**Background**
A care research institute tries out household helpers in the flats of older people. Its own small workshop builds and repairs them. It needs ten domestic service robots a year: wheeled, with an arm and hand for fetching, a moving head, a serving tray, a tablet for commands and a handle to lean on while walking.

**Goals**
- Grasp a bottle or carton: 1.5 kg at mid reach, 1 kg at full stretch. Reach at least 800 mm from the shoulder.
- Carry 30 N on the tray, 550 to 750 mm above the floor, within reach from a chair.
- Bear a user's whole weight, 800 N downward, on one hand or both, 800 to 1,050 mm above the floor. The support stows away.
- Keep up with a walker at 1.2 m/s, cross 15 mm door sills, and stand on a 1 in 12 ramp without power.
- Look 140 degrees to each side and 40 degrees down.
- Work six hours on a charge.

**Constraints**
- Footprint at most 700 mm wide and 850 mm long, for flat doors and turning in corridors. Height at most 1,750 mm, so that it does not loom over a seated user.
- Mass at most 80 kg, so that two people can load it into a van with a ramp.
- It carries the institute's tablet, 241 x 186 x 9.4 mm, which must lift out.
- Dry rooms, with people close by: it is to be assessed against ISO 13482, with a stop button at hand, and contact or an obstacle must halt it.
- Batteries are changed with hand tools, with the robot on its wheels.
- The workshop's lathe holds tolerance grade IT7. Finer work needs another operation.
- Parts and materials should cost at most 25,000 euros a robot at this volume.

The designer's answer:

**What the home asks of the machine**

1. **Three cases set the sizes.** A user puts 800 N on one grip, the wheels meet a 15 mm sill, and the arm holds 1 kg at full stretch. I budget 60 kg, or 589 N, with the centre of gravity estimated 36 mm behind the drum's axis and 12 mm to the right.

**Keeping the wheels down under a leaning user**

2. **Two driven wheels in front, two castors behind.** The driven wheels stand 412 mm apart. The castors stand 140 mm apart, each nearly in line with a grip.
   - With the castors swung to their worst, the centre of gravity lies 133 mm inside the tipping line and the middle of a grip 62 mm outside it. A wheel lifts at 589 x 133 / 62 = 1,260 N.
   - One central castor in the same row would let go at about 480 N, so it loses.
   - The base tapers to a rounded tail over the castors. Its bumper measures 620 x 742 mm.

3. **180 mm wheels with 150 W gearmotors.** Each wheel carries about 220 N. Over a 15 mm edge its lever is √(90² − 75²) = 50 mm, so it asks 11 N m. The motor gives 8 N m rated and 16 at peak. At 2.5 turns a second the robot does 1.4 m/s. On the ramp each wheel must hold 589 x 0.083 x 0.09 / 2 = 2.2 N m, and the spring-applied brake holds 0.25 x 23 = 5.7.

4. **Sealed lead batteries.** Two 12 V, 40 Ah blocks give 960 Wh, and six hours at 120 W take 720. Lithium would save perhaps 15 kg, but it costs more, and here the weight is useful ballast. The blocks stand low between wheels and castors and slide out backward.

**From the grips down to the floor**

5. **A mast of two 40 mm slotted profiles.** The raised grips stand 349 mm behind its middle, so its foot sees 800 x 0.349 = 279 N m. The posts share this about equally, and each stands on one screw, 20 mm from its edge. So each screw pulls about 140 / 0.02 = 7,000 N, 10.5 mm from the nearest web under the deck.
   - In a strip of the 4.76 mm deck 38.1 mm wide, less the screw's hole, that means 670 MPa, and 6061-T6 yields near 240.
   - A 12.7 mm foot plate brings it to 94 MPa. Four welded webs, 70 mm deep, lead the load to the drum posts.

6. **A folding handle with an index pin.** It swings 75 degrees and locks at both ends. The pin sits 140 mm from the pivot and takes 800 x 261 / 140 = 1,490 N, so I choose an M20 plunger rated 1,800. The cross bar, 22.2 mm with a 3 mm wall, sees 800 x 104 / 772 = 108 MPa beside the lever's tube with the load at the end of a grip. That is all it could bear beside a weld, so it is glued and pinned into the tube and keeps its 240 MPa.

**An arm that stretches 920 mm**

7. **Six turning joints in two sizes.** Six axes let the hand take any direction. At full stretch the load gives 9 N m at the shoulder, and an estimated 3.5 kg of arm, centred 0.55 m out, gives 19: 28 N m in all.
   - The neck's worm drive reaches 3.3 N m, far too little. Half a degree of backlash, common in plain planetary gears, would move the hand 8 mm.
   - So I take strain wave sets. The large one, 120 to 1, gives 12 N m rated and 0.52 x 120 x 0.6 = 37 at peak.
   - With the wrist bent across, 1.5 kg and the hand's own weight ask about 6 N m of the first small joint, which has 3.6 rated and 7 at peak.
   - One four-point bearing carries each output. The large one is rated 4 kN; 28 N m across its 57 mm race is a couple of about 0.5 kN.

8. **Nylon links, with aluminium where bending counts.** The upper arm's 38.1 x 12.7 mm box spar has about 13 times the bending stiffness of the nylon shell round it, so the shell alone loses. The arm's base is an aluminium tube. Shoulder and forearm have thicker walls in their slim parts.

9. **Three fingers, one opposing two.** A motor and lead screw in the palm push a rod to each fingertip. A spring keeps the tip straight until the first segment meets the object, and then the tip curls round it. The screw holds the grip without current. At 1 N m a finger presses 23 N at its middle joint.

**Head, tray and covers**

10. **Worm gears turn the head.** A 2 kg head, 99 mm out at full tilt, asks 1.9 N m of 2.5 rated. The worm's 3.8 degree lead holds it without a brake.

11. **The tray covers the front of the deck.** The arm stands at the right, the mast in the middle and the tablet at the left. The tray's mat lies 620 mm high. The tablet rests in an open cradle, over the stop button.

12. **Flat sheet, bent.** Moulds for the drum's covers would never pay at ten a year. ABS sheet, laser cut and bent hot over one drum, makes both skins, which are alike. Closed skins would blind the sonars, so each has twelve 30 mm holes, one before each sonar. They leave 22 degrees free to each side; whether their rims echo is to be tested.

**Stopping, and getting wires past the joints**

13. **One safety relay.** Scanner, bumper and stop button halt wheels, neck and arm together. The front scanner looks out 405 mm up, and below that only 20 mm of bumper guards. So the base exceeds 0.1 m/s only where its cameras see the floor free. Cameras are no safety devices: a second safety scanner must look out just above the bumper.

14. **Slip rings in the arm, a loop at the neck.** A 2.8 mm cable runs in lengths from joint to joint, and a slip ring in each joint passes its lines on, so four of the six can turn endlessly. The head's cables hang in a loop behind the neck, tied where they enter the rear panel.

**How each family is made**

- Plates and webs: laser cut aluminium, most of them then drilled or tapped in jigs. The rack, tablet shelf and head frame are also bent. Motor brackets and neck cases are milled.
- Posts, tubes and the handle's hub: sawn from stock.
- Actuator parts: turned. Seats that centre the gears need IT5 and the lathe holds IT7, so they are ground, those of one piece in one holding.
- Arm shells, fingers and head: sintered PA12, which needs no tool and allows closed curves and inner ribs.
- Tray: vacuum formed over one simple tool.
- Bought: gearmotors, castors, reducers, bearings, motors, scanners, cameras, computer and bumper.

**Order of assembly and service**

1. Wheels, castors and posts on the chassis plate, then floor plate and bumper.
2. Electronics rack, then the batteries, which are fused and covered on the bench.
3. Actuators on the bench, then the arm from its base outward. Its radial screws are reached from outside.
4. Mast, speakers and arm on the deck, and the deck on its posts.
5. Skins, tablet stand, neck, head, chest panels, handle and tray.
6. To change batteries, take off the rear skin, rear band and rear sonar strip, pull the plugs and open the straps.

**Check against the brief**

- Payload: within peak torque, but past the motors' rated torque, and in the worst poses past both reducers' ratings, 24 and 5 N m. For short spells only; to be tested, as is the grip. Shoulder and first small joint need reducers and motors rated above 28 and 6 N m, plus their own added weight. The elbow must be worked out again with them: 1.5 kg at 0.51 m takes 7.5 of its 12 N m, before forearm and hand.
- Reach: met, 920 mm.
- Tray: height met, 620 mm; 30 N to be tested, as is reach from a chair, for the far edge lies 270 mm behind the bumper's front.
- Handle height: met, 925 mm; it folds down behind the panel.
- 800 N downward, with the arm drawn in: missed on the outer 10 mm of the right grip, at whose very end a wheel lifts at about 730 N. One castor can also be overloaded: with both swung forward, 800 N at the middle of the right grip puts at least 825 N on the right one, rated 736. Each castor must be rated 150 kg, above robot and user together at 1,389 N; how large it must be for that has to be worked out. Nor is the handle's hold on the mast shown: its two M6 screws clamp through 5 mm of ABS, which creeps, and only friction stops a slide down the grooves. It needs metal sleeves there and a stop below.
- Speed: met, 1.4 m/s. But the bumper ends 68 mm behind the grips, where a toe would halt the robot, so tail and grips must be laid out for a stride. Sill: torque suffices for the driven wheels, but they must also push the castors over, the added front ones too. With 75 mm wheels these ask 30 / 22.5 = 1.33 times their load. Under 800 N at the grips the rear pair carries 1,030 N and asks 1,370; the motors push 2 x 16 / 0.09 = 356 at peak. So that is missed, and the castors' size and share of the weight have to be worked out; to be tested. Ramp: met, 5.7 N m against 2.2.
- View: met, 159 degrees to each side and 47 down.
- Six hours: to be tested, with all added scanners and the arm's brakes, which draw current to stay open.
- Footprint and height, with the arm drawn in: met, 620 x 742 mm, and 1,569 mm high, or about 1,585 with the head tilted up. Mass: 60 kg budgeted, to be weighed with the changes, which add to it; above 68 kg, robot and user together pass a castor's 150.
- Tablet: met, its open recess is 0.8 mm larger. Battery change: met, nine screws, all reached from above or outside.
- ISO 13482: to be tested. Stop button: met, 990 mm up on the left. Halt at an obstacle: missed below the front scanner's plane, and behind, where no safety scanner looks out: it needs one there too, or must back at 0.1 m/s at most. Halt on contact: met at the bumper up to 0.1 m/s, in 10 of its 20 mm, missed higher up, where nothing senses touch. Touch-sensing covers on body, head and arm must trip the relay, whose three inputs are taken: it needs more for them and all added scanners, and the arm's slip rings need tracks for the covers' signal.
- Cost: not costed; all parts and materials must be priced against the 25,000 euros. Lead batteries, stock reducers, bent sheet and sintering without moulds serve it.

Weak spots: a level push at the grips starts to tip the robot at about 94 N sideways, or 62 N forward against locked wheels, so it is for leaning, not pushing. When leading, it must give way at 50 N, a limit that the model lacks. For a stumbling user and the right grip's end it needs castors in front too, the driven wheels sprung so that they still grip when those stand on a sill, and all wheels further out; how far, within 700 x 850 mm, has to be worked out. Even with wheels at the very edge, 338 mm from the centre of gravity, 589 x 338 / 925 = 215 N sideways starts to tip it, so a test must show that it holds a stumbling user before anyone walks with it. The arm has no brakes and sinks without power, how fast isn't shown. Its weight-bearing joints need spring-applied brakes on their motors, which hold it at full stretch with its load.

You won't find these changes in the model that follows yet. All of them hold up its release, for each prevents a fall, a blow or a dropped load.

design.py (build123d, millimetres) builds the pieces and their assembly, and ends with product, the parts list, where each made piece names the folder of its shop programs. Its other words: bodies: what moves as one, the first standing still; joins: how the copies of a body hold; joints: a tree, each at 0 in the pose drawn; stops: copies that meet at the end of a range; loops: pins that close a linkage; couples: gears, screws, belts and cables; rolls: how it runs on the floor; springs: their two ends; cables: drawn only; order: each copy with the way it comes from, and how far; show: about six seconds of the product at work; along: threaded on before the wire is fixed; carries: the load of its use; yearly: how many are made in a year; spec: the ratings, loads, sizes and flows of such a product; drives: what moves each axis; tools: tool points with their payload. Part 1 of 5:

FILE: design.py
"""A domestic service robot: wheeled base, six-axis arm with three fingers, pan-tilt head, tray and tablet."""

import math
from bisect import bisect
from collections import defaultdict, namedtuple
from functools import cache
from itertools import accumulate

from build123d import *


X, Y, Z = Vector(1, 0, 0), Vector(0, 1, 0), Vector(0, 0, 1)
ON = (Align.CENTER, Align.CENTER, Align.MIN)
UNDER = (Align.CENTER, Align.CENTER, Align.MAX)
SIDES = (1, -1)  # the robot's left, then its right

PITCH = {2: 0.4, 2.5: 0.45, 3: 0.5, 4: 0.7, 5: 0.8, 6: 1, 8: 1.25}
CORE = {2: 1.6, 2.5: 2.05, 3: 2.5, 4: 3.3, 5: 4.2, 6: 5, 8: 6.8}
CLEAR = {2: 2.4, 2.5: 2.9, 3: 3.4, 4: 4.5, 5: 5.5, 6: 6.6, 8: 9}
SUNK = 2.24  # ISO 10642 head, in thread diameters
LEAD_IN, PIN_GRIP = 0.3, 0.02  # PIN_GRIP: how much a pin's hole is reamed under size


# ---------------------------------------------------------------- sketches and holes


def polar(radius, angle):
    return radius * math.cos(math.radians(angle)), radius * math.sin(math.radians(angle))


def circle_of(radius, count, start=0):
    return [polar(radius, start + k * 360 / count) for k in range(count)]


def corners_of(width, depth, x=0, y=0):
    return [(x + i * width / 2, y + j * depth / 2) for i in SIDES for j in SIDES]


def aimed(at, way, across=None):
    """The place at a point whose z axis runs along way."""
    return Location(Plane(origin=at, z_dir=way, x_dir=across))


def outline(corners, plane=Plane.XY):
    """A sketch through corners (u, v) or (u, v, fillet radius)."""
    points, stops = [Vector(c[0], c[1]) for c in corners], []
    for k, (p, corner) in enumerate(zip(points, corners)):
        if len(corner) < 3 or not corner[2]:
            stops.append((p,))
            continue
        back, on = (points[k - 1] - p).normalized(), (points[(k + 1) % len(points)] - p).normalized()
        half = math.acos(back.dot(on)) / 2
        leg, crown = corner[2] / math.tan(half), corner[2] / math.sin(half) - corner[2]
        stops.append((p + back * leg, p + (back + on).normalized() * crown, p + on * leg))
    with BuildSketch(plane) as sketch:
        with BuildLine():
            for stop, following in zip(stops, stops[1:] + stops[:1]):
                if len(stop) == 3:
                    ThreePointArc(*stop)
                if (following[0] - stop[-1]).length > 1e-6:
                    Line(stop[-1], following[0])
        make_face()
    return sketch.sketch


def edge_broken(corners):
    """Corners (r, z) or (r, z, chamfer) with the chamfers worked in."""
    points, out = [Vector(c[0], c[1]) for c in corners], []
    for k, (p, corner) in enumerate(zip(points, corners)):
        near = (points[k - 1], points[(k + 1) % len(points)]) if len(corner) > 2 else ()
        out += [tuple(p + (q - p).normalized() * corner[2])[:2] for q in near] or [corner]
    return out


def half_section(corners):
    """The sketch of a turned piece, to revolve about z."""
    return outline(edge_broken(corners), Plane.XZ)


def strip(path, thickness, radius, plane):
    """The section of a sheet bent along path, which is its middle line."""
    points, left, right = [Vector(*p) for p in path], [], []
    for k, p in enumerate(points):
        before, after = p - points[max(k - 1, 0)], points[min(k + 1, len(points) - 1)] - p
        ways = [w.normalized() for w in (before, after) if w.length]
        normals = [Z.cross(w) for w in ways]
        shift = (normals[0] + normals[-1]) * (thickness / 2 / (1 + normals[0].dot(normals[-1])))
        turn = ways[0].cross(ways[-1]).Z
        radii = (0, 0) if len(ways) == 1 else (radius, radius + thickness)[:: 1 if turn > 0 else -1]
        left.append(((p + shift).X, (p + shift).Y, radii[0]))
        right.append(((p - shift).X, (p - shift).Y, radii[1]))
    return outline(left + right[::-1], plane)


Bore = namedtuple("Bore", "at along d depth thread thread_depth sink reamed fine", defaults=(0, 0, 0, False, 0))


def drilled(at, along, d, depth, sink=0):
    return Bore(Vector(at), Vector(along), d, depth, sink=sink)


def countersunk(at, along, size, depth):
    return drilled(at, along, CLEAR[size], depth, round(SUNK * size + 0.3, 1))


def reamed(at, along, d, depth):
    return Bore(Vector(at), Vector(along), d, depth, reamed=True)


def tapped(at, along, size, depth, fine=0):
    """A thread of that depth, coarse unless a fine pitch is given; the drill goes two pitches further."""
    return Bore(Vector(at), Vector(along), size - fine if fine else CORE[size], depth + 2 * (fine or PITCH[size]), size, depth, fine=fine)


def tapped_through(at, along, size, wall, fine=0):
    return tapped(at, along, size, wall + 2 * (fine or PITCH[size]), fine)


def drills(bores):
    """The room that each drill, tap and countersink takes."""
    rooms = []
    for b in bores:
        r, mouth = b.d / 2, (b.thread or b.d) / 2
        steps = [(b.sink / 2, 1), (b.sink / 2, 0), (mouth, mouth - b.sink / 2)] if b.sink else [(mouth, 0.01)]
        steps += [(mouth, -b.thread_depth), (r, -b.thread_depth)] if b.thread else []
        wire = Wire.make_polygon([(u, 0, v) for u, v in [(0, steps[0][1]), *steps, (r, -b.depth), (0, -b.depth - 0.6 * r)]])
        rooms.append(Solid.revolve(Face(wire), 360, Axis.Z).moved(aimed(b.at, -b.along)))
    return rooms


def threads_of(bores):
    return [{"male": False, "d": b.thread, "pitch": b.fine or PITCH[b.thread], "from": tuple(b.at), "to": tuple(b.at + b.along * b.thread_depth)} for b in bores if b.thread]


def plain_ring(bore, outside, width):
    with BuildPart() as ring:
        Cylinder(outside / 2, width, align=ON)
        Hole(bore / 2)
    return ring.part


# ---------------------------------------------------------------- lofted bodies


def section(x, y0, y1, z0, z1, n, mid, slope, side):
    """The outline across X at x: y0 to y1 wide at height mid, z0 to z1 high. n: 2 an ellipse, 3 full, 6 nearly square; (above, below) if they differ. Both halves lean in from mid by slope, the draft."""
    y, half, edges = (y0 + y1) / 2, (y1 - y0) / 2, []
    for high, power in zip((z1 - mid, z0 - mid), n if isinstance(n, tuple) else (n, n)):
        if abs(high) < 1e-6:
            edges.append(Edge.make_line((x, y1, mid), (x, y0, mid)))
            continue
        lean = min(slope * abs(high), 0.6 * half)
        turns = [k * math.pi / 400 for k in range(401)]
        rise = [abs(math.sin(t)) ** (2 / power) if 0 < k < 400 else 0 for k, t in enumerate(turns)]
        fine = [Vector(x, y + (half - lean * r) * math.copysign(abs(math.cos(t)) ** (2 / power), math.cos(t)), mid + high * r) for t, r in zip(turns, rise)]
        run = [0, *accumulate((b - a).length for a, b in zip(fine, fine[1:]))]
        spots = [(bisect(run, s := run[-1] * k / 12) - 1, s) for k in range(1, 12)]
        points = [fine[0], *(fine[i] + (fine[i + 1] - fine[i]) * ((s - run[i]) / (run[i + 1] - run[i])) for i, s in spots), fine[-1]]
        ways = [Vector(0, -lean, way * high).normalized() * (run[-1] / 12) for way in (1, -1)]
        edges.append(Edge.make_spline(points, ways, parameters=list(range(13)), scale=False))
    return Wire([edges[side < 0], Edge.make_line((x, y0, mid), (x, y1, mid))] if side else edges)


def rounded(s, depth, how):
    """Rows that close the end s over depth: a "dome", a barrel about "y" or "z" (which narrows at its tip, for draft), or "flat" with an edge of that radius."""
    x, y0, y1, z0, z1, n, mid = s
    y, out = (y0 + y1) / 2, []
    for f in (0.12, 0.2, 0.3, 0.4, 0.5, 0.6, 0.7, 0.8, 0.87, 0.93, 0.97, 0.99, 1):
        fy, fz = {"dome": (f, f), "y": (1, f), "z": (f, 1 - (1 - f) ** 4 * 1.3), "flat": (1, 1)}[how]
        edge = abs(depth) * (1 - f) * (how == "flat")
        out.append((x + depth * (1 - math.sqrt(1 - f * f)), y + (y0 - y) * fy + edge, y + (y1 - y) * fy - edge, mid + (z0 - mid) * fz + edge, mid + (z1 - mid) * fz - edge, n, mid))
    return out


def even(rows):
    """Rows at even steps, on curves that pass through the given ones and never overshoot them: a loft through uneven sections bulges."""
    flat = [(*r[:5], *(r[5] if isinstance(r[5], tuple) else (r[5], r[5])), r[6]) for r in rows]
    steps = [math.hypot(b[0] - a[0], max(abs(v - u) for u, v in zip(a[1:5], b[1:5]))) for a, b in zip(flat, flat[1:])]
    rates = [[(v - u) / h for u, v in zip(a, b)] for a, b, h in zip(flat, flat[1:], steps)]
    slopes = [rates[0], *([2 * p * q / (p + q) if p * q > 0 else 0 for p, q in zip(a, b)] for a, b in zip(rates, rates[1:])), rates[-1]]
    out, count = [], min(max(round(sum(steps) / 15), 20), 40)
    for i in range(count):
        s, k = i * sum(steps) / (count - 1), 0
        while k < len(steps) - 1 and s > steps[k]:
            s, k = s - steps[k], k + 1
        t, h = s / steps[k], steps[k]
        r = [(1 + 2 * t) * (1 - t) ** 2 * a + t * (1 - t) ** 2 * h * p + t * t * (3 - 2 * t) * b + t * t * (t - 1) * h * q for a, b, p, q in zip(flat[k], flat[k + 1], slopes[k], slopes[k + 1])]
        out.append((*r[:5], (r[5], r[6]), r[7]))
    return out


def laid(rows, wall, start, end, past):
    rows = [(*r[:5], r[5] if len(r) > 5 else 2.5, r[6] if len(r) > 6 else (r[3] + r[4]) / 2) for r in rows]
    if wall:
        slope = lambda k, i: (rows[min(k + 1, len(rows) - 1)][i] - rows[max(k - 1, 0)][i]) / (rows[min(k + 1, len(rows) - 1)][0] - rows[max(k - 1, 0)][0])
        rows = [(r[0], *(r[i] + wall * math.hypot(1, slope(k, i)) * (1 if i % 2 else -1) for i in range(1, 5)), *r[5:]) for k, r in enumerate(rows)]
    for way, how in ((1, start), (-1, end)):
        first, rest = (rows[0], rows[1:]) if way > 0 else (rows[-1], rows[-2::-1])
        first = (first[0] + way * (wall if how else -past * bool(wall)), *first[1:])
        rows = ((rounded(first, way * max(how[0] - wall, 1), how[1]) if how else [first]) + rest)[::way]
    return even(rows)


def body(rows, wall=0.0, start=None, end=None, side=0, past=1.0, draft=1.5, at=Plane.XY):
    """A smooth solid along X through rows (x, y0, y1, z0, z1, n, mid); n and mid may be left off; mid = z0 (a flat bottom) is for solid bodies with square or dome ends only.
    start, end: (depth, "dome", "y", "z" or "flat") closes that end inside the first or last x, round or with an edge radius, and the next row lies further in than depth; None cuts it square and leaves it open.
    With wall: the room inside, which runs past an open end. side: 1 or -1 gives only what lies above or below mid; a room then reaches 1 past it, so that a half shell is the one less the other. at: where X, Y and Z lie."""
    rows = [(*r[:6], r[6] - side * bool(wall)) for r in laid(rows, wall, start, end, past)]
    near = [(rows[max(k - 1, 0)], rows[min(k + 1, len(rows) - 1)]) for k in range(len(rows))]
    steep = [min(math.hypot(1, max(abs(b[1] - a[1]), abs(b[2] - a[2])) / (b[0] - a[0])), 4) for a, b in near]
    return Solid.make_loft([at * section(*r, math.tan(math.radians(draft)) * s, side) for r, s in zip(rows, steep)])


# ---------------------------------------------------------------- base (inside

FLOOR_Z, FLOOR_T, FLOOR_R = 34, 3.04, 290
CHASSIS_Z, CHASSIS_T, CHASSIS_R = 128, 7.94, 272
DECK_TOP, DECK_T = 610, 4.76
FLOOR_TOP, CHASSIS_TOP, DECK_Z = FLOOR_Z + FLOOR_T, CHASSIS_Z + CHASSIS_T, DECK_TOP - DECK_T
SKIN_T, SKIN_R, SKIN_Z = 2, 277, 152  # SKIN_R: the skins' inside
BAND_R, BAND_TOP, BAND_SCREW_Z, BAND_SCREW_ANGLE = SKIN_R - SKIN_T - 0.3, 165, 84, 25
SKIN_HALF = 89.8  # half the angle that a skin or a band covers
SEAM_HALF, SEAM_ANGLE = 2.5, 88.2  # the strip that laps each side seam: half its angle, and its middle from the front
SCAN_Z, SCAN_H, SCAN_HALF = 405, 40, 53
BUMPER_R, BUMPER_LOW, BUMPER_TOP = 310, 31, 67
TAIL_COVER_T, TAIL_SCREW, TAIL_SCREW_ANGLE = 3, 110, 15  # the rear band is screwed along each flank, and to each side of its end
TAIL_Y, TAIL_TAPER = 230, 28  # below the drum the base runs back to a smaller round over the castors
TAIL_IN, FLANK = TAIL_Y * math.sin(math.radians(TAIL_TAPER)), TAIL_Y * math.cos(math.radians(TAIL_TAPER))
BAND_LOW, TAIL_TOP = FLOOR_TOP + 1, SKIN_Z - 0.5 - TAIL_COVER_T
RIB_W, RIB_T, RIB_SHORT = 20, 8, 2
DECK_SCREW_R = SKIN_R - RIB_W / 2 - 2
FRONT_RIB_SCREWS, REAR_RIB_SCREWS = (-85, -30, 30, 85), (-56, 0, 56)

WHEEL_D, WHEEL_W, WHEEL_X, WHEEL_Y = 180, 40, 206, -62  # the widest track that the band has room for
AXLE_D, AXLE_KEY, AXLE_Z = 14, 5, WHEEL_D / 2
GEARHEAD_D, GEAR_PILOT, GEAR_SCREWS = 56, 32, circle_of(22.5, 4, 45)
GEARHEAD_END, MOTOR_END, BRAKE_END, GEARMOTOR_LENGTH, BRAKE_D, ENCODER_D = 55, 123, 148, 162, 46, 40  # behind the gearhead's face
BRACKET_FACE, BRACKET_T, BRACKET_W, BRACKET_PITCH = WHEEL_X - 40, 12.7, 74, 50
CASTOR_X, CASTOR_Y = 70, 295  # one castor for each grip of the walking handle, as far back as their swing inside the band allows
CASTOR_D, CASTOR_W, CASTOR_H, CASTOR_TRAIL, CASTOR_PLATE, CASTOR_HOLES = 75, 25, 100, 30, (77, 67, 2.5), corners_of(61.5, 51.5)
CASTOR_SWING, CASTOR_AXLE = CASTOR_TRAIL + CASTOR_D / 2, (0, CASTOR_TRAIL, CASTOR_D / 2 - CASTOR_H)
CASTOR_SPACER_D, CASTOR_SPACER_H, WASHER_M8 = 14, CHASSIS_Z - CASTOR_H, (8.4, 16, 1.6)  # with its washer, each screw ends flush where the batteries slide
CHASSIS_POST = 19.05
BAND_SEATS = [Rot(0, 0, -90 + side * BAND_SCREW_ANGLE) * Pos(BAND_R, 0) for side in SIDES]  # inside the bands, at their screws; x points out
BAND_SEATS += [Rot(0, 0, 90 - side * (90 - TAIL_TAPER)) * Pos(BAND_R, side * TAIL_SCREW) for side in SIDES]
BAND_SEATS += [Pos(0, TAIL_Y) * Rot(0, 0, 90 - side * TAIL_SCREW_ANGLE) * Pos(BAND_R - TAIL_IN, 0) for side in SIDES]
CHASSIS_POST_PLACES = [seat * Pos(-0.3 - CHASSIS_POST / 2, 0) for seat in BAND_SEATS]  # the last two carry the bumper's tail, behind the castors

Slot = namedtuple("Slot", "side mouth lip room depth root core")
POST_SLOT = Slot(side=20, mouth=5.2, lip=1.8, room=11, depth=6.3, root=5.2, core=CORE[5])
POST_R, POST_ANGLES = 234, (-42, -138, 30, 150)
POST_SCREWS = [polar(POST_R + side * POST_SLOT.side / 2, a) for a in POST_ANGLES for side in SIDES]
SONAR_Z, SONAR_R, SONAR_T, SONAR_H, SONARS, SONAR_D = 235, 254.3, 1.52, 40, 24, 16
SONAR_WINDOW = 30  # the skins' hole before each sonar; the outermost ones just clear the seam strips

BATTERY, BATTERY_TOLERANCE, BATTERY_Y = (165, 197, 170), 2, 78  # a 40 Ah block is sold within 2 of each size
BATTERY_X, BATTERY_MAT, MAT_SQUEEZE, POLE_D, POLE_DROP = (BATTERY[0] + BATTERY_TOLERANCE) / 2, 3, 0.5, 16, 8
BATTERY_Z = CHASSIS_TOP + BATTERY_MAT - MAT_SQUEEZE
TERMINAL_FUSE, FUSE_HOLE, FUSE_BUSH = (22, 22, 10), 8.5, (6.2, 8.2, 16, 4)  # FUSE_BUSH: bore, shank, and its flange's diameter and height
LUG_T, LUG_BARREL, LUG_NECK, LUG_END, LUGS = 1, 6.7, 13, 26.5, {"M6": (6.4, 12), "M8": (8.4, 15)}  # insulated ring terminals for 6 mm2
STRAP_W, STRAP_T, STRAP_SLOT, BUCKLE, BUCKLE_Z = 25, 1.2, (30, 8), (33, 11, 40), 85
KERB, KERB_LENGTH, KERB_PITCH, KERB_EAR, KERB_LEAD = 8, 136, 120, 12, (4, 12)
KERB_PLACES = [Location((side * (2 * BATTERY_X + 1), 100), 90 - 90 * side) for side in SIDES] + [Location((0, BATTERY_Y - BATTERY[1] / 2), -90)]
KERB_SCREWS = [tuple((place * Pos(KERB_EAR, way * KERB_PITCH / 2)).position)[:2] for place in KERB_PLACES for way in SIDES]
RACK_TOP, RACK_T, RACK_HALF, RACK_FRONT, RACK_BACK = 345, 3.04, 194, -140, 256
PILLAR_D, PILLARS = 14.287, [(side * x, y) for side in SIDES for x, y in ((115, -95), (185, 72))]  # the rear pair stands beside the batteries, which slide out backward
SCANNER, SCANNER_Z, SCANNER_SCREWS = (102, 105, 152), 291, [(-36.5, 378), (36.5, 378)]
REAR_SCANNER_Y, REAR_SCANNER_SCREWS = 228, [(-20, -20), (20, 20)]
Box3 = namedtuple("Box3", "size at ears")  # a bought case on the rack, and the distance between its two screws along x
UNITS = {"Computer": Box3((170, 150, 55), (-55, 112), 186), "Wheel controller": Box3((100, 70, 30), (-95, -45), 114), "Converter": Box3((70, 50, 25), (105, 155), 84),
         "Safety relay": Box3((70, 45, 40), (110, 95), 84), "Contactor": Box3((40, 40, 36), (135, 32), 54), "Fuse block": Box3((44, 34, 24), (65, 22), 58),
         "Gyroscope": Box3((30, 30, 12), (72, -103), 42), "Neck controller": Box3((60, 40, 30), (0, -100), 74), "Sonar hub": Box3((50, 24, 16), (-110, 12), 64),
         "Charge controller": Box3((70, 40, 22), (-22, 12), 84), "Edge evaluator": Box3((40, 32, 28), (-75, -103), 52),
         **{f"Battery plug-{k}": Box3((48, 36, 12), (side * 80, 208), 62) for k, side in enumerate(SIDES, 1)}}
TERMINAL_H = 6  # the plug strip on top of each case
POWER_BOARD, POWER_BOARD_AT, POWER_BOARD_LIFT = (110, 70, 2), (95, -45), 8
POWER_BOARD_PITCH = (100, 60)
POWER_BOARD_SCREWS, POWER_BOARD_SPOTS = corners_of(*POWER_BOARD_PITCH), corners_of(*POWER_BOARD_PITCH, *POWER_BOARD_AT)
POWER_PLUGS = {name: (x, side * 27) for side, names in ((1, ("switch", "battery", "drives")), (-1, ("computer", "converter", "scanner", "relay", "neck", "arm")))
               for name, x in zip(names, (-24, 0, 24) if side > 0 else range(-35, 36, 14))}
Grommet = namedtuple("Grommet", "hole bore panel")
GROMMETS = {"Chassis grommet": Grommet(50.8, 44.5, CHASSIS_T), "Rack grommet": Grommet(44.5, 38.1, RACK_T), "Deck grommet": Grommet(44.5, 38.1, DECK_T),
            "Narrow deck grommet": Grommet(31.8, 25.4, DECK_T), "Sheet grommet": Grommet(31.8, 25.4, RACK_T)}
GROMMET_LIP = (2.2, 2)  # width and thickness
BUNDLE_D, BOOT_HOLE, BOOT_TAIL = 16, 24, (19, 8)  # the head's cables, and the boot that is tied tight on them
RACK_WIRE, CHASSIS_WIRE = (0, -48), (0, WHEEL_Y)  # the cable holes
GUARD_FOOT = (25, 12, 18)  # diameter, height and stud of a domed glide: 22 over the floor, it clears a 19 sill and a 7 degree ramp
CONTACT_Y, CONTACT_SCREWS = -235, (-40, 40)
MAIN_SWITCH_AT = (-120, 190)


def slotted_section(slot, cells):
    """An aluminium profile of so many square cells along x, with a T-slot in each free side and a core hole in each cell."""
    half, mouth, room = slot.side / 2, slot.mouth / 2, slot.room / 2
    floor, lip = half - slot.depth, half - slot.lip
    flank = [(half + 1, mouth), (lip, mouth), (lip, room), (floor + room - slot.root / 2, room), (floor, slot.root / 2)]
    groove = flank + [(x, -y) for x, y in flank[::-1]]
    middles = [(k - (cells - 1) / 2) * slot.side for k in range(cells)]
    spots = [Location((x, 0), a) for x in middles for a in (90, 270)] + [Location((middles[0], 0), 180), Location((middles[-1], 0), 0)]
    with BuildSketch() as section:
        RectangleRounded(cells * slot.side, slot.side, slot.side / 13)
        with Locations(*spots):
            add(outline(groove), mode=Mode.SUBTRACT)
        with Locations(*[(x, 0) for x in middles]):
            Circle(slot.core / 2, mode=Mode.SUBTRACT)
        if cells == 2:
            RectangleRounded(6, slot.side - 4, 1, mode=Mode.SUBTRACT)
        else:
            with GridLocations(half + room, half + room, 2, 2):
                RectangleRounded(half - room - 3.2, half - room - 3.2, 1, mode=Mode.SUBTRACT)
    return section.sketch


def teardrop(radius):
    """The base's plan, with that radius in front."""
    (x0, y0), (x1, y1) = polar(radius, TAIL_TAPER), polar(radius - TAIL_IN, TAIL_TAPER)
    with BuildSketch() as plan:
        with BuildLine():
            ThreePointArc((-x0, y0), (0, -radius), (x0, y0))
            ThreePointArc((x1, TAIL_Y + y1), (0, TAIL_Y + radius - TAIL_IN), (-x1, TAIL_Y + y1))
            for side in SIDES:
                Line((side * x0, y0), (side * x1, TAIL_Y + y1))
        make_face()
    return plan.sketch


def wheel_windows(length, outward=0):
    """The openings that both drive wheels stand in."""
    with BuildSketch() as windows:
        with Locations(*[(side * (WHEEL_X + outward / 2), WHEEL_Y) for side in SIDES]):
            RectangleRounded(WHEEL_W + 8 + outward, length, 6)
    return windows.sketch


BRACKET_SCREW_SPOTS = [(side * (BRACKET_FACE + BRACKET_T / 2), WHEEL_Y + way * BRACKET_PITCH / 2) for side in SIDES for way in SIDES]
CHASSIS_POST_SPOTS = [(place.position.X, place.position.Y) for place in CHASSIS_POST_PLACES]
GUARD_SPOTS, TAIL_POST_SPOTS = CHASSIS_POST_SPOTS[:-2], CHASSIS_POST_SPOTS[-2:]


def make_floor_plate():
    with BuildPart() as plate:
        with BuildSketch():
            add(teardrop(FLOOR_R))
            add(wheel_windows(WHEEL_D - 24), mode=Mode.SUBTRACT)
            with Locations((0, CASTOR_Y)):
                SlotCenterToCenter(2 * CASTOR_X, 2 * (CASTOR_SWING + 4), mode=Mode.SUBTRACT)
            with Locations((0, -70)):
                RectangleRounded(280, 250, 30, mode=Mode.SUBTRACT)
            with Locations((0, 128)):
                RectangleRounded(340, 100, 30, mode=Mode.SUBTRACT)
            with Locations(*CHASSIS_POST_SPOTS, *BRACKET_SCREW_SPOTS):
                Circle(CLEAR[6] / 2, mode=Mode.SUBTRACT)
            with Locations(*[(x, CONTACT_Y) for x in CONTACT_SCREWS]):
                Circle(CLEAR[4] / 2, mode=Mode.SUBTRACT)
            with Locations((0, CONTACT_Y)):
                Circle(6, mode=Mode.SUBTRACT)
        extrude(amount=FLOOR_T)
    return plate.part


CHASSIS_HOLES = [tapped_through((x, y, CHASSIS_T), -Z, 6, CHASSIS_T) for x, y in KERB_SCREWS]
CHASSIS_HOLES += [drilled((x, y, CHASSIS_T), -Z, CLEAR[size], CHASSIS_T + 1) for size, spots in ((6, GUARD_SPOTS + BRACKET_SCREW_SPOTS + PILLARS), (5, POST_SCREWS)) for x, y in spots]
CHASSIS_HOLES += [countersunk((x, y, CHASSIS_T), -Z, 6, CHASSIS_T + 1) for x, y in TAIL_POST_SPOTS]  # the batteries slide over these
CHASSIS_HOLES += [tapped_through((side * CASTOR_X + x, CASTOR_Y + y, CHASSIS_T), -Z, 8, CHASSIS_T) for side in SIDES for x, y in CASTOR_HOLES]


def make_chassis_plate():
    with BuildPart() as plate:
        with BuildSketch():
            add(teardrop(CHASSIS_R))
            add(wheel_windows(WHEEL_D - 10, outward=60), mode=Mode.SUBTRACT)
            with Locations(CHASSIS_WIRE):
                Circle(GROMMETS["Chassis grommet"].hole / 2, mode=Mode.SUBTRACT)
            with Locations((0, -190)):
                RectangleRounded(200, 90, 25, mode=Mode.SUBTRACT)
            with Locations(*[(side * BATTERY_X, BATTERY_Y) for side in SIDES]):
                RectangleRounded(115, 150, 25, mode=Mode.SUBTRACT)
                with GridLocations(0, BATTERY[1] + STRAP_SLOT[1], 1, 2):
                    RectangleRounded(*STRAP_SLOT, 2, mode=Mode.SUBTRACT)
        extrude(amount=CHASSIS_T)
        add(drills(CHASSIS_HOLES), mode=Mode.SUBTRACT)
    return plate.part


BRACKET_LOW, BRACKET_HIGH = FLOOR_TOP - AXLE_Z, CHASSIS_Z - AXLE_Z
MOTOR_BRACKET_HOLES = [tapped((side * BRACKET_PITCH / 2, y, BRACKET_T / 2), Y * way, 6, 14) for side in SIDES for y, way in ((BRACKET_LOW, 1), (BRACKET_HIGH, -1))]
GEAR_SCREW_SEAT = (10, 5.5)  # counterbore


def bracket_plan():
    return outline([(x, y, 2) for x, y in ((-BRACKET_W / 2, BRACKET_LOW), (BRACKET_W / 2, BRACKET_LOW), (BRACKET_W / 2, BRACKET_HIGH), (-BRACKET_W / 2, BRACKET_HIGH))])


def make_motor_bracket():
    """Stands between floor plate and chassis plate; z = 0 is the gearhead's face, y is up."""
    with BuildPart() as bracket:
        extrude(bracket_plan(), BRACKET_T, dir=Z)
        Hole(GEAR_PILOT / 2 + 0.02)
        with Locations(*[(x, y, BRACKET_T) for x, y in GEAR_SCREWS]):
            CounterBoreHole(CLEAR[5] / 2, GEAR_SCREW_SEAT[0] / 2, GEAR_SCREW_SEAT[1])
        add(drills(MOTOR_BRACKET_HOLES), mode=Mode.SUBTRACT)
    return bracket.part


GEARMOTOR_TAPS = [tapped((x, y, 0), -Z, 5, 11) for x, y in GEAR_SCREWS]
AXLE_END = WHEEL_X + WHEEL_W / 2 - BRACKET_FACE - 8
AXLE_TAPS = [tapped((0, 0, AXLE_END), -Z, 6, 16)]


def make_gearmotor():
    with BuildPart() as motor:
        revolve(half_section([(0, -GEARMOTOR_LENGTH), (ENCODER_D / 2, -GEARMOTOR_LENGTH, 1), (ENCODER_D / 2, -BRAKE_END), (BRAKE_D / 2, -BRAKE_END, 1), (BRAKE_D / 2, -MOTOR_END), (26, -MOTOR_END, 1),
                              (26, -GEARHEAD_END), (GEARHEAD_D / 2, -GEARHEAD_END), (GEARHEAD_D / 2, 0, 0.5), (GEAR_PILOT / 2, 0), (GEAR_PILOT / 2, 12, 0.5), (AXLE_D / 2 + 1.55, 12),
                              (AXLE_D / 2 + 1.55, -30), (0, -30)]), Axis.Z)
        add(drills(GEARMOTOR_TAPS), mode=Mode.SUBTRACT)
    return motor.part


def make_gearmotor_shaft():
    hub = WHEEL_X - WHEEL_W / 2 - BRACKET_FACE
    with BuildPart() as shaft:
        revolve(half_section([(0, -29.9), (AXLE_D / 2 + 1.5, -29.9), (AXLE_D / 2 + 1.5, hub), (AXLE_D / 2, hub), (AXLE_D / 2, AXLE_END - 0.5, 0.5), (0, AXLE_END - 0.5)]), Axis.Z)
        with Locations((AXLE_D / 2 - 0.5, 0, hub + 3)):
            Box(AXLE_KEY, AXLE_KEY, 25, align=ON)
        add(drills(AXLE_TAPS), mode=Mode.SUBTRACT)
    return shaft.part


def make_wheel():
    """A solid tyre on a keyed aluminium centre; z = 0 is its inner face."""
    rim = WHEEL_D / 2
    with BuildPart() as wheel:
        revolve(outline([(AXLE_D / 2 + 0.02, 0), (18, 0), (18, 14), (rim - 22, 14), (rim - 22, 0), (rim, 0, 8), (rim, WHEEL_W, 8), (rim - 22, WHEEL_W), (rim - 22, 22), (18, 22), (18, WHEEL_W - 8),
                         (AXLE_D / 2 + 0.02, WHEEL_W - 8)], Plane.XZ), Axis.Z)
        with Locations((AXLE_D / 2 - 0.3, 0, 0)):
            Box(AXLE_KEY, AXLE_KEY + 0.04, WHEEL_W, align=ON, mode=Mode.SUBTRACT)
    return wheel.part


def make_castor_plate():
    length, width, thick = CASTOR_PLATE
    with BuildPart() as plate:
        with BuildSketch():
            RectangleRounded(length, width, 6)
            with Locations(*CASTOR_HOLES):
                Circle(4.1, mode=Mode.SUBTRACT)
        extrude(amount=-thick)
        revolve(half_section([(0, -thick), (18, -thick), (23, -6.9), (5, -6.9), (5, -14.2), (7.5, -14.2), (5, -16.6), (0, -16.6)]), Axis.Z)
    return plate.part


def make_castor_fork():
    axle = CASTOR_AXLE[2]
    with BuildPart() as fork:
        extrude(strip([(-17.25, axle - 15), (-17.25, -12.75), (17.25, -12.75), (17.25, axle - 15)], 2.5, 3.75, Plane.XZ), CASTOR_D, both=True)
        extrude(outline([(-25, -10), (-25, -20), (CASTOR_TRAIL - 4, axle - 12, 10), (CASTOR_TRAIL + 13, axle - 9, 8), (25, -10)], Plane.YZ), CASTOR_D, both=True, mode=Mode.INTERSECT)
        revolve(half_section([(0, -11.5), (25, -11.5), (23, -7), (0, -7)]), Axis.Z)
        Hole(5.1, 20)
        with Locations(aimed(CASTOR_AXLE, X)):
            Cylinder(4, 50)
    return fork.part


def make_castor_wheel():
    rim, half = CASTOR_D / 2, CASTOR_W / 2
    with BuildPart() as wheel:
        revolve(outline([(4.1, -15.8), (9, -15.8), (9, -5), (25, -5), (25, -half), (rim, -half, 4), (rim, half, 4), (25, half), (25, 5), (9, 5), (9, 15.8), (4.1, 15.8)], Plane.XZ), Axis.Z)
    return wheel.part


CASTOR_SPACER_PROFILE = [(r, z, LEAD_IN) for r, z in ((CLEAR[8] / 2, 0), (CASTOR_SPACER_D / 2, 0), (CASTOR_SPACER_D / 2, CASTOR_SPACER_H), (CLEAR[8] / 2, CASTOR_SPACER_H))]


def make_castor_spacer():
    """Four stand between each castor's plate and the chassis plate"""
    return turned(CASTOR_SPACER_PROFILE)


CHASSIS_POST_HOLES = [tapped((0, 0, 0), Z, 6, GUARD_FOOT[2]), tapped((0, 0, CHASSIS_Z - FLOOR_TOP), -Z, 6, 14), tapped((CHASSIS_POST / 2, 0, BAND_SCREW_Z - FLOOR_TOP), -X, 4, 10)]


def make_chassis_post():
    with BuildPart() as post:
        Box(CHASSIS_POST, CHASSIS_POST, CHASSIS_Z - FLOOR_TOP, align=ON)
        add(drills(CHASSIS_POST_HOLES), mode=Mode.SUBTRACT)
    return post.part


def make_guard_foot():
    radius, height = GUARD_FOOT[0] / 2, GUARD_FOOT[1]
    with BuildPart() as foot:
        revolve(outline([(0, -2), (radius - 1, -2), (radius - 1, 0), (radius, 0), (radius, -4, 3), (4, -height, 6), (0, -height)], Plane.XZ), Axis.Z)
    return foot.part


def make_guard_foot_stud():
    return turned([(0, -2), (GUARD_FOOT[0] / 2 - 1, -2), (GUARD_FOOT[0] / 2 - 1, 0), (3, 0), (3, GUARD_FOOT[2], 0.6), (0, GUARD_FOOT[2])])


def make_grommet(name):
    """Its panel lies on z = 0."""
    hole, bore, panel = GROMMETS[name]
    rim, lip = hole / 2 + GROMMET_LIP[0], GROMMET_LIP[1]
    with BuildPart() as grommet:
        revolve(outline([(bore / 2, -lip, 1), (rim, -lip, 1), (rim, 0), (hole / 2, 0), (hole / 2, panel), (rim, panel), (rim, panel + lip, 1), (bore / 2, panel + lip, 1)], Plane.XZ), Axis.Z)
    return grommet.part


def make_cable_boot():
    """A grommet with a tail; its panel lies on z = 0."""
    bore, hole, tail, lip = BUNDLE_D / 2, BOOT_HOLE / 2 + 0.2, BOOT_TAIL[0] / 2, GROMMET_LIP[1]
    with BuildPart() as boot:
        revolve(outline([(bore, -lip), (hole + 4, -lip, 1), (hole + 4, 0), (hole, 0), (hole, PANEL_T), (hole + 1.5, PANEL_T), (tail, PANEL_T + lip), (tail, PANEL_T + BOOT_TAIL[1]),
                         (bore, PANEL_T + BOOT_TAIL[1])], Plane.XZ), Axis.Z)
    return boot.part


def make_cable_tie():
    inside = BOOT_TAIL[0] / 2 - 0.3
    with BuildPart() as tie:
        with BuildSketch():
            Circle(inside + 1.2)
            with Locations((inside + 2.3, 0)):
                RectangleRounded(4.6, 6.4, 1)
            Circle(inside, mode=Mode.SUBTRACT)
        extrude(amount=1.8, both=True)
    return tie.part


def make_bumper():
    """A rubber safety edge, sold as a closed ring; it lies on the floor plate's rim."""
    inner = BAND_R + SKIN_T + 0.5
    corners = [(inner, FLOOR_TOP), (FLOOR_R + 0.3, FLOOR_TOP), (FLOOR_R + 0.3, BUMPER_LOW), (BUMPER_R, BUMPER_LOW, 14), (BUMPER_R, BUMPER_TOP - 6, 14), (FLOOR_R + 1, BUMPER_TOP - 6),
               (FLOOR_R, BUMPER_TOP, 3), (inner, BUMPER_TOP)]
    left, right = (outline(corners, Plane.XZ.rotated((0, 0, a))) for a in (TAIL_TAPER, 180 - TAIL_TAPER))
    along = [Vector(*polar(1, 90 + side * TAIL_TAPER)) for side in SIDES]
    with BuildPart() as bumper:
        revolve(right, Axis.Z, 180 + 2 * TAIL_TAPER)
        for end, way in zip((left, right), along):
            extrude(end, FLANK, dir=way)
        revolve(left.moved(Pos(along[0] * FLANK)), Axis((0, TAIL_Y, 0), Z), 180 - 2 * TAIL_TAPER)
    return bumper.part


def arc_of(inner, width, half, low, high):
    """A wall that stands so many degrees to each side of +x."""
    with BuildPart() as wall:
        revolve(outline([(inner, low), (inner + width, low), (inner + width, high), (inner, high)], Plane.XZ.rotated((0, 0, -half))), Axis.Z, 2 * half)
    return wall.part


def make_front_band():
    with BuildPart() as band:
        add(arc_of(BAND_R, SKIN_T, SKIN_HALF, BAND_LOW, BAND_TOP))
        with Locations(*[aimed((*polar(BAND_R, side * BAND_SCREW_ANGLE), BAND_SCREW_Z), (*polar(1, side * BAND_SCREW_ANGLE), 0)) for side in SIDES]):
            Hole(CLEAR[4] / 2, 2 * SKIN_T)
    return band.part


def tail_ring(bore):
    """The rear half of the band's outline, less a sketch."""
    with BuildSketch() as ring:
        add(teardrop(BAND_R + SKIN_T))
        add(bore, mode=Mode.SUBTRACT)
        add(outline([(0, 0), polar(2 * BAND_R, 90 - SKIN_HALF), (0, 4 * BAND_R), polar(2 * BAND_R, 90 + SKIN_HALF)]), mode=Mode.INTERSECT)
    return ring.sketch


def make_rear_band():
    with BuildPart() as band:
        extrude(tail_ring(teardrop(BAND_R)).moved(Pos(0, 0, BAND_LOW)), TAIL_TOP - BAND_LOW, dir=Z)
        with Locations(*[seat * aimed((0, 0, BAND_SCREW_Z), X) for seat in BAND_SEATS[2:]]):
            Hole(CLEAR[4] / 2, 2 * SKIN_T)
    return band.part


def make_tail_cover():
    """Bonded on the rear band, and reaches under the drum"""
    with BuildSketch() as drum:
        Circle(BAND_R - 12)
    with BuildPart() as cover:
        extrude(tail_ring(drum.sketch), TAIL_COVER_T, dir=Z)
    return cover.part


def make_drum_skin():
    """Front and rear are alike."""
    with BuildPart() as skin:
        add(arc_of(SKIN_R, SKIN_T, SKIN_HALF, SKIN_Z, DECK_TOP))
        add(arc_of(SKIN_R - 2, SKIN_T + 4, SCAN_HALF, SCAN_Z - SCAN_H / 2, SCAN_Z + SCAN_H / 2), mode=Mode.SUBTRACT)
        with Locations(*[aimed((*polar(SKIN_R, a), SONAR_Z), (*polar(1, a), 0)) for a in SONAR_ANGLES]):
            Hole(SONAR_WINDOW / 2, 2 * SKIN_T)
    return skin.part


def make_seam_strip():
    """Bonded on the front skin's edge; it laps over the rear skin's."""
    return arc_of(SKIN_R + SKIN_T, SKIN_T, SEAM_HALF, SKIN_Z, DECK_TOP)


def rib_holes(angles):
    return [drilled((*polar(DECK_SCREW_R, a), RIB_T), -Z, 2.8, RIB_T + 1) for a in angles]


def skin_rib(screws):
    """Bonded inside a skin's top edge, and screwed under the deck."""
    with BuildPart() as rib:
        add(arc_of(SKIN_R - RIB_W, RIB_W - 0.05, SKIN_HALF - RIB_SHORT, 0, RIB_T))
        add(drills(rib_holes(screws)), mode=Mode.SUBTRACT)
    return rib.part


def make_front_rib():
    return skin_rib(FRONT_RIB_SCREWS)


def make_rear_rib():
    return skin_rib(REAR_RIB_SCREWS)


POST_LENGTH = DECK_Z - CHASSIS_TOP
POST_HOLES = [tapped((side * POST_SLOT.side / 2, 0, z), Z * way, 5, 15) for side in SIDES for z, way in ((0, 1), (POST_LENGTH, -1))]


def make_drum_post():
    with BuildPart() as post:
        extrude(slotted_section(POST_SLOT, 2), POST_LENGTH)
        add(drills(POST_HOLES), mode=Mode.SUBTRACT)
    return post.part


SONAR_ANGLES = [(k + 0.5) * 360 / SONARS - 90 for k in range(SONARS // 2)]  # of one strip, from its middle
SONAR_SCREWS = [a - math.copysign(90, a) for a in POST_ANGLES]


def make_sonar_strip():
    """Half of the sonar ring, with the holes for both the front and the rear posts; the rear one comes off for the batteries."""
    with BuildPart() as half:
        add(arc_of(SONAR_R, SONAR_T, SKIN_HALF, -SONAR_H / 2, SONAR_H / 2))
        for angles, d in ((SONAR_ANGLES, SONAR_D + 0.2), (SONAR_SCREWS, CLEAR[4])):
            with Locations(*[aimed((*polar(SONAR_R, a), 0), (*polar(1, a), 0)) for a in angles]):
                Hole(d / 2, 2 * SONAR_T)
    return half.part


def make_sonar():
    return turned([(0, -8), (SONAR_D / 2, -8), (SONAR_D / 2, 0), (SONAR_D / 2 + 1.5, 0), (SONAR_D / 2 + 1.5, 4, 0.5), (6.5, 4), (6.5, 3), (0, 3)])


TERMINALS = [(side * 55, 78) for side in SIDES]  # plus, then minus; they face the rear
POLE_TAPS = [tapped((x, y, BATTERY[2] - POLE_DROP), -Z, 6, 10) for x, y in TERMINALS]


def make_battery():
    with BuildPart() as battery:
        with BuildSketch():
            RectangleRounded(*BATTERY[:2], 5)
        extrude(amount=BATTERY[2])
        with Locations(*[(x, y, BATTERY[2] - 14) for x, y in TERMINALS]):
            Box(56, 42, 14, align=ON, mode=Mode.SUBTRACT)
            Cylinder(POLE_D / 2, 14 - POLE_DROP, align=ON)
        add(drills(POLE_TAPS), mode=Mode.SUBTRACT)
    return battery.part


def make_terminal_fuse():
    """Conducts from its bottom face, on the pole, to its top face, under the lug."""
    with BuildPart() as fuse:
        Box(*TERMINAL_FUSE, align=ON)
        Hole(FUSE_HOLE / 2)
    return fuse.part


def make_fuse_bush():
    """Keeps the pole's screw and washer off the lug and the fuse, so that all current passes the element; its flange lies on z = 0."""
    bore, shank, flange, height = FUSE_BUSH
    tip = 0.5 - LUG_T - TERMINAL_FUSE[2]
    return turned([(bore / 2, tip), (shank / 2, tip, LEAD_IN), (shank / 2, 0), (flange / 2, 0), (flange / 2, height), (bore / 2, height)])


def make_lug(size):
    """Its barrel points along y."""
    hole, ring = LUGS[size]
    with BuildPart() as lug:
        with BuildSketch():
            Circle(ring / 2)
            Rectangle(LUG_BARREL - 1, LUG_NECK + 1, align=(Align.CENTER, Align.MIN))
            Circle(hole / 2, mode=Mode.SUBTRACT)
        extrude(amount=LUG_T)
        with Locations(aimed((0, LUG_NECK, LUG_BARREL / 2 - 0.5), Y)):
            Cylinder(LUG_BARREL / 2, LUG_END - LUG_NECK, align=ON)
    return lug.part


def make_pole_cover(fused):
    """A rubber boot over screw and lug, which grips the fuse or the bare pole; z = 0 is the pole's top."""
    low, seat, wall, grip = -5, TERMINAL_FUSE[2] * fused, 1.5, 0.3
    top = seat + LUG_T + FUSE_BUSH[3] * fused + WASHER_M6[2] + 6.5
    with BuildPart() as cover:
        for extra, mode in ((wall, Mode.ADD), (0, Mode.SUBTRACT)):
            with BuildSketch(Plane.XY.offset(low)):
                if fused:
                    Rectangle(TERMINAL_FUSE[0] - grip + 2 * extra, TERMINAL_FUSE[1] - grip + 2 * extra)
                else:
                    Circle((POLE_D - grip) / 2 + extra)
            extrude(amount=top - low + extra, mode=mode)
            with Locations((0, 0, low)):
                Box(LUG_BARREL + 0.6 + 2 * extra, LUG_END + 3, seat + LUG_BARREL - low + extra, align=(Align.CENTER, Align.MIN, Align.MIN), mode=mode)
    return cover.part


def make_battery_mat():
    with BuildPart() as mat:
        with BuildSketch():
            RectangleRounded(2 * BATTERY_X + BATTERY[0], BATTERY[1], 5)
        extrude(amount=BATTERY_MAT)
    return mat.part


KERB_HOLES = [drilled((KERB_EAR, way * KERB_PITCH / 2, CHASSIS_T), -Z, CLEAR[6], CHASSIS_T + 1) for way in SIDES]


def make_battery_kerb():
    """A rail at each side of the pair of batteries, and one in front as their stop; x = 0 is its inner edge, with a lead-in at each end."""
    end, ear = KERB_LENGTH / 2, KERB_PITCH / 2 - KERB
    half = [(0, end - KERB_LEAD[1], 5), (KERB_LEAD[0], end, 3), (KERB_EAR + KERB, end, 3), (KERB_EAR + KERB, ear, 3), (KERB, ear, 3)]
    with BuildPart() as kerb:
        extrude(outline(half + [(x, -y, r) for x, y, r in half[::-1]]), CHASSIS_T, dir=Z)
        add(drills(KERB_HOLES), mode=Mode.SUBTRACT)
    return kerb.part


def make_battery_strap():
    """Runs round a battery and under the chassis plate, and draws a block of any height down on the mat; z = 0 is the battery's foot."""
    low = CHASSIS_Z - BATTERY_Z
    with BuildPart() as strap:
        with BuildSketch(Plane.YZ):
            with Locations((0, (BATTERY[2] + low) / 2)):
                RectangleRounded(BATTERY[1] + 2 * STRAP_T, BATTERY[2] - low + 2 * STRAP_T, STRAP_T)
                Rectangle(BATTERY[1], BATTERY[2] - low, mode=Mode.SUBTRACT)
        extrude(amount=STRAP_W / 2, both=True)
    return strap.part


def make_strap_buckle():
    """A cam buckle on the battery's rear face."""
    width, depth, length = BUCKLE
    with BuildPart() as buckle:
        with Locations((0, BATTERY[1] / 2, BUCKLE_Z)):
            Box(width, depth, length, align=(Align.CENTER, Align.MIN, Align.CENTER))
            fillet(buckle.edges().filter_by(Axis.X).group_by(Axis.Y)[-1], 5)
            Box(STRAP_W, STRAP_T, length, align=(Align.CENTER, Align.MIN, Align.CENTER), mode=Mode.SUBTRACT)
    return buckle.part


PILLAR_LENGTH = RACK_TOP - RACK_T - CHASSIS_TOP
PILLAR_HOLES = [tapped((0, 0, 0), Z, 6, 16), tapped((0, 0, PILLAR_LENGTH), -Z, 6, 16)]


def make_pillar():
    with BuildPart() as pillar:
        Cylinder(PILLAR_D / 2, PILLAR_LENGTH, align=ON)
        add(drills(PILLAR_HOLES), mode=Mode.SUBTRACT)
    return pillar.part


def unit_screws(unit):
    return [(unit.at[0] + side * unit.ears / 2, unit.at[1]) for side in SIDES]


RACK_HOLES = [tapped_through((x, y, RACK_TOP), -Z, 3, RACK_T) for unit in UNITS.values() for x, y in unit_screws(unit)]


def make_rack():
    """Carries the electronics over the batteries; its front turns up for the safety scanner."""
    with BuildPart() as rack:
        plan = [(-60, RACK_FRONT + 12), (60, RACK_FRONT + 12), (145, RACK_FRONT + 22, 10), (RACK_HALF, -60, 10), (RACK_HALF, 82, 10), (172, 113, 10), (172, 170, 10), (110, 232, 10), (40, RACK_BACK, 10)]
        extrude(outline(plan + [(-x, *rest) for x, *rest in plan[:1:-1]], Plane.XY.offset(RACK_TOP)), RACK_T, dir=-Z)
        path = [(RACK_FRONT + 12, RACK_TOP - RACK_T / 2), (RACK_FRONT + RACK_T / 2, RACK_TOP - RACK_T / 2), (RACK_FRONT + RACK_T / 2, 390)]
        extrude(strip(path, RACK_T, FRAME_BEND, Plane.YZ), SCANNER[0] / 2, both=True)
        with Locations(*[aimed((x, RACK_FRONT, z), Y) for x, z in SCANNER_SCREWS]):
            Hole(CLEAR[5] / 2, 2 * RACK_T)
        with BuildSketch(Plane.XY.offset(RACK_TOP)):
            with Locations(*PILLARS):
                Circle(CLEAR[6] / 2)
            with Locations(*[(x, REAR_SCANNER_Y + y) for x, y in REAR_SCANNER_SCREWS], *POWER_BOARD_SPOTS):
                Circle(CLEAR[3] / 2)
            with Locations(RACK_WIRE):
                Circle(GROMMETS["Rack grommet"].hole / 2)
        extrude(amount=-RACK_T, mode=Mode.SUBTRACT)
        add(drills(RACK_HOLES), mode=Mode.SUBTRACT)
    return rack.part

def make_unit(name):
    """A bought case with a fixing ear at each end."""
    size, _, ears = UNITS[name]
    with BuildPart() as unit:
        Box(*size, align=ON)
        fillet(unit.edges().filter_by(Axis.Z), 3)
        Box(ears + 10, 0.6 * size[1], 2, align=ON)
        with Locations(*[(side * ears / 2, 0) for side in SIDES]):
            Hole(CLEAR[3] / 2, 4)
        with Locations((0, 0, size[2])):
            if name == "Computer":
                with GridLocations(10, 0, 15, 1):
                    Box(6, size[1], 10, align=UNDER, mode=Mode.SUBTRACT)  # cooling fins
            Box(size[0] - 4, 12, 2 * TERMINAL_H)
    return unit.part


def make_power_board():
    with BuildPart() as board:
        with BuildSketch():
            RectangleRounded(*POWER_BOARD[:2], 3)
            with Locations(*POWER_BOARD_SCREWS):
                Circle(1.6, mode=Mode.SUBTRACT)
        extrude(amount=POWER_BOARD[2])
    return board.part


SCANNER_TAPS = [tapped((x, 0, z - SCANNER_Z), -Y, 5, 9) for x, z in SCANNER_SCREWS]
SCANNER_BODY, SCANNER_CORNER, SCANNER_COVER_SCREWS, SCANNER_SEAM = 100, 30, (72, 88), 22  # the heights of its cover's screws, and the seam of its back cover


def make_scanner_body():
    """Its back lies on y = 0."""
    width, depth, _ = SCANNER
    with BuildPart() as scanner:
        extrude(outline([(-width / 2, 0, 4), (-width / 2, -depth, SCANNER_CORNER), (width / 2, -depth, SCANNER_CORNER), (width / 2, 0, 4)]), SCANNER_BODY, dir=Z)
        for side in SIDES:
            corner = Pos(side * (width / 2 - SCANNER_CORNER), SCANNER_CORNER - depth) * Rot(0, 0, side * 60)
            with Locations(*[corner * aimed((0, -SCANNER_CORNER, z), -Y) for z in SCANNER_COVER_SCREWS]):
                CounterBoreHole(1.2, 3.5, 1.5, 3)
            with Locations((side * width / 2, -SCANNER_SEAM, 0)):
                Box(2, 1.5, SCANNER_BODY, align=ON, mode=Mode.SUBTRACT)
        add(drills(SCANNER_TAPS), mode=Mode.SUBTRACT)
    return scanner.part


def make_scanner_hood():
    return turned([(0, SCANNER_BODY), (38, SCANNER_BODY), (47, SCANNER[2] - 10), (47, SCANNER[2], 2), (0, SCANNER[2])])


REAR_SCANNER_TAPS = [tapped((x, y, 0), Z, 3, 6) for x, y in REAR_SCANNER_SCREWS]


def make_rear_scanner():
    with BuildPart() as scanner:
        Box(50, 50, 42, align=ON)
        fillet(scanner.edges().filter_by(Axis.Z), 3)
        revolve(half_section([(0, 42), (22, 42), (20, 70, 2), (0, 70)]), Axis.Z)
        add(drills(REAR_SCANNER_TAPS), mode=Mode.SUBTRACT)
    return scanner.part


CONTACT_T, CONTACT_TAPS = 9, [tapped((x, 0, 0), -Z, 4, 6) for x in CONTACT_SCREWS]


def make_charge_contacts():
    with BuildPart() as block:
        Box(100, 36, CONTACT_T, align=UNDER)
        with Locations(*[(side * 20, 0, -CONTACT_T) for side in SIDES]):
            Box(20, 28, 1.5, align=UNDER)
        Cylinder(5.7, 8, align=ON)  # the cable's outlet
        add(drills(CONTACT_TAPS), mode=Mode.SUBTRACT)
    return block.part


def make_main_switch():
    return turned([(0, -35), (9.5, -35), (9.5, 0), (12, 0), (12, 3, 1), (7, 3), (7, 6, 1), (0, 6)])


DECK_WIRES = [(55, 15, "Deck grommet"), (-41.5, 15, "Narrow deck grommet"), (-140, 15, "Deck grommet")]


def deck_holes():
    return [tapped_through((x, y, DECK_T), -Z, 4, DECK_T) for x, y in TRAY_SCREWS] + [countersunk((x, y, DECK_T), -Z, 5, DECK_T + 1) for x, y in POST_SCREWS]


RIB_SCREW_SPOTS = [polar(DECK_SCREW_R, facing + a) for facing, angles in ((-90, FRONT_RIB_SCREWS), (90, REAR_RIB_SCREWS)) for a in angles]


def make_deck():
    with BuildPart() as deck:
        with BuildSketch():
            Circle(SKIN_R - 0.5)
            with Locations(*[(0, y) for y in MAST_Y]):
                Circle(CLEAR[8] / 2, mode=Mode.SUBTRACT)
            with Locations(ARM_AT):
                with Locations(*FOOT_SCREWS):
                    Circle(CLEAR[6] / 2, mode=Mode.SUBTRACT)
            with Locations(*SPEAKER_PLACES):
                with Locations(*SPEAKER_SCREWS):
                    Circle(CLEAR[3] / 2 + 0.3, mode=Mode.SUBTRACT)
                with Locations(SPEAKER_LEAD):
                    Circle(SPEAKER_SPIGOT / 2 + 0.4, mode=Mode.SUBTRACT)
            with Locations(MAIN_SWITCH_AT):
                Circle(9.55, mode=Mode.SUBTRACT)
            for x, y, grommet in DECK_WIRES:
                with Locations((x, y)):
                    Circle(GROMMETS[grommet].hole / 2, mode=Mode.SUBTRACT)
            with Locations(*[(side * 74, -140) for side in SIDES]):
                RectangleRounded(120, 150, 35, mode=Mode.SUBTRACT)  # service openings under the tray
        extrude(amount=DECK_T)
        add(drills(deck_holes() + rib_screw_holes()), mode=Mode.SUBTRACT)
    return deck.part


def rib_screw_holes():
    return [drilled((x, y, DECK_T), -Z, 3.7, DECK_T + 1, sink=7.4) for x, y in RIB_SCREW_SPOTS]


# Four webs, slotted into each other and stitch-welded under the deck, take the moments of mast and arm to the posts
WEB_T, WEB_DEPTH, WEB_END, WEB_TAPER = 3.04, 70, 25, 60
WEB_HALF, WEB_Y, CROSS_WEB_X, CROSS_WEB_ENDS = 248, (-22, 52), 172, (-134, 125)


def deck_web(start, end, crossings, slot_from):
    """Flat, as it is cut: y = 0 is the edge under the deck."""
    with BuildPart() as web:
        with BuildSketch():
            add(outline([(start, 0), (start, -WEB_END, 5), (start + WEB_TAPER, -WEB_DEPTH, 10), (end - WEB_TAPER, -WEB_DEPTH, 10), (end, -WEB_END, 5), (end, 0)]))
            with Locations(*[(at, slot_from) for at in crossings]):
                Rectangle(WEB_T + 0.2, WEB_DEPTH, mode=Mode.SUBTRACT)
        extrude(amount=WEB_T, dir=Z)
    return web.part


def make_deck_web():
    return deck_web(-WEB_HALF, WEB_HALF, (-CROSS_WEB_X, CROSS_WEB_X), -WEB_DEPTH)


def make_deck_cross_web():
    return deck_web(*CROSS_WEB_ENDS, WEB_Y, 0)


# ---------------------------------------------------------------- arm actuators (inside
# z is the joint's axis and z = 0 the split: housing and motor lie below, the output above.


class Actuator:
    """The sizes of one actuator, and those that follow from them."""

    split, shield, rear_shield, hub_flange, hub_pilot, cap_t, cap_boss = 0.25, 2, 3.5, 1.5, 4, 3.5, 6

    def __init__(self, name, **sizes):
        self.name = name
        vars(self).update(sizes)
        self.cup_end = self.cup_length - self.seat  # the flexspline's output face
        self.boss_t = 0.084 * self.pitch_d
        self.spline_back = -self.seat - self.spline_w
        self.sleeve_front = self.spline_back - self.shield
        self.stack_front = self.sleeve_front - 3.5
        self.stack_back = self.stack_front - STACK
        self.sleeve_back = self.sleeve_front - self.sleeve_length
        self.back = self.sleeve_back - self.rear_shield
        self.front_bearing, self.rear_bearing = self.spline_back - 1 - ROTOR_BEARING[2], self.back + 1 + ROTOR_SHIM[2] + END_PLAY
        self.board = self.back - SPACER[2]
        self.slip = self.board - DRIVE_BOARD[2]
        self.tube_end = self.slip - BRUSH_H - SLIP_DISC[1] - 0.1
        self.bearing_end = self.bearing_z + self.bearing[2]
        self.nose_end, self.ring_end = self.bearing_end + LOCKNUT_T + 0.1, self.bearing_end + LOCKNUT_T + 0.2
        self.pocket_d, self.pilot_d = self.spline_d + PILOT_PLAY / 2, self.spline_d - PILOT_PLAY / 2
        self.sleeve_bore = self.stator_d + 0.05
        self.rear_spigot = self.sleeve_bore - PILOT_PLAY
        self.inner_seat, self.outer_seat = self.bearing[0] + SEAT_GRIP, self.bearing[1] - SEAT_GRIP
        self.cap_spigot, self.hub_pilot_d = self.outer_seat - CLOSE_PLAY, self.boss_bore - CLOSE_PLAY
        self.cap_recess, self.nut_relief = self.bearing[1] - 3.2, self.nut_thread - 1.4 * LOCKNUT_PITCH
        self.hub_face = self.cup_end - self.boss_t - self.hub_flange


STACK, ROTOR_BEARING, SHAFT_BORE, TUBE = 8, (8, 14, 4), 5.6, (3.6, 5)
# The seats and pilots that centre the strain wave set hold IT5, and those of one piece are finished in one holding: wave generator and flexspline run within 0.02 of the circular spline's axis.
# The lathe holds IT7 only, so they are ground where a precision lathe would fine-turn them
PILOT_PLAY, CLOSE_PLAY, SEAT_GRIP = 0.012, 0.004, 0.01  # H5/h5 on the motor's side, the output's pilots, and the output bearing's press
ROTOR_JOURNAL, ROTOR_SEAT = ROTOR_BEARING[0] + 0.004, ROTOR_BEARING[1] + 0.004  # k5, H5
ROTOR_SHIM, END_PLAY, SHIELD_BORE = (12, 13.9, 0.5), 0.05, 11  # each shield's lip takes the wave generator's thrust one way; the shim on the rear one is picked to leave this end play
# The output bearing is clamped on both rings: the inner by a nut, the outer by the cap, through a shim that is peeled to stand NIP proud before the cap's flange lands.
LOCKNUT_T, LOCKNUT_PITCH, LOCKNUT_RELIEF, LOCKNUT_HOLE, CAP_SHIM, NIP = 2.1, 0.5, 0.9, 1.3, 0.3, 0.03
CODE_DISC, SHAFT_TAIL, OUTPUT_MAGNET, BRUSH_H, SLIP_DISC = (19, 1.3), 1.7, (9, 3), 2, (16, 1.2)
DRIVE_BOARD, DRIVE_BOARD_SCREWS, SPACER = (10, 44, 1.6), circle_of(17.5, 3, 30), (2.2, 4, 3.5)
SEAL_CORD, BUS_D, BUS_PLUG = 1.5, 2.8, (18, 210)  # BUS_PLUG: radius and angle of the plug on the drive board

LARGE = Actuator("Large", case_d=74.5, bead_d=78, bead=1.25, link_d=82, spigot_d=77.6, collar=10, ring_length=19, band=21, band_d=86, radial=3, radial_length=10, radial_z=5.6,
                 ratio=120, spline_d=60, spline_w=6.5, spline_pcd=54, spline_holes=12, spline_screw=3, spline_screw_length=35, pitch_d=43.18, cup_length=21.4, boss_d=27.2, boss_bore=11, boss_pcd=19, boss_screw=3, boss_screw_length=10,
                 seat=4, nose_d=59, nose_bore=45, bearing=(50.8, 63.5, 6.35), bearing_z=8.5, nut_thread=50, nut_d=57, cap_pcd=69, cap_screw=2.5, cap_screws=6, cap_screw_length=8,
                 stator_d=46, gap_d=30, rotor_bore=22, winding=3, sleeve_length=17, lead_r=17, rear_pilot=2, dowel=(3, 8), dowel_r=10.5)
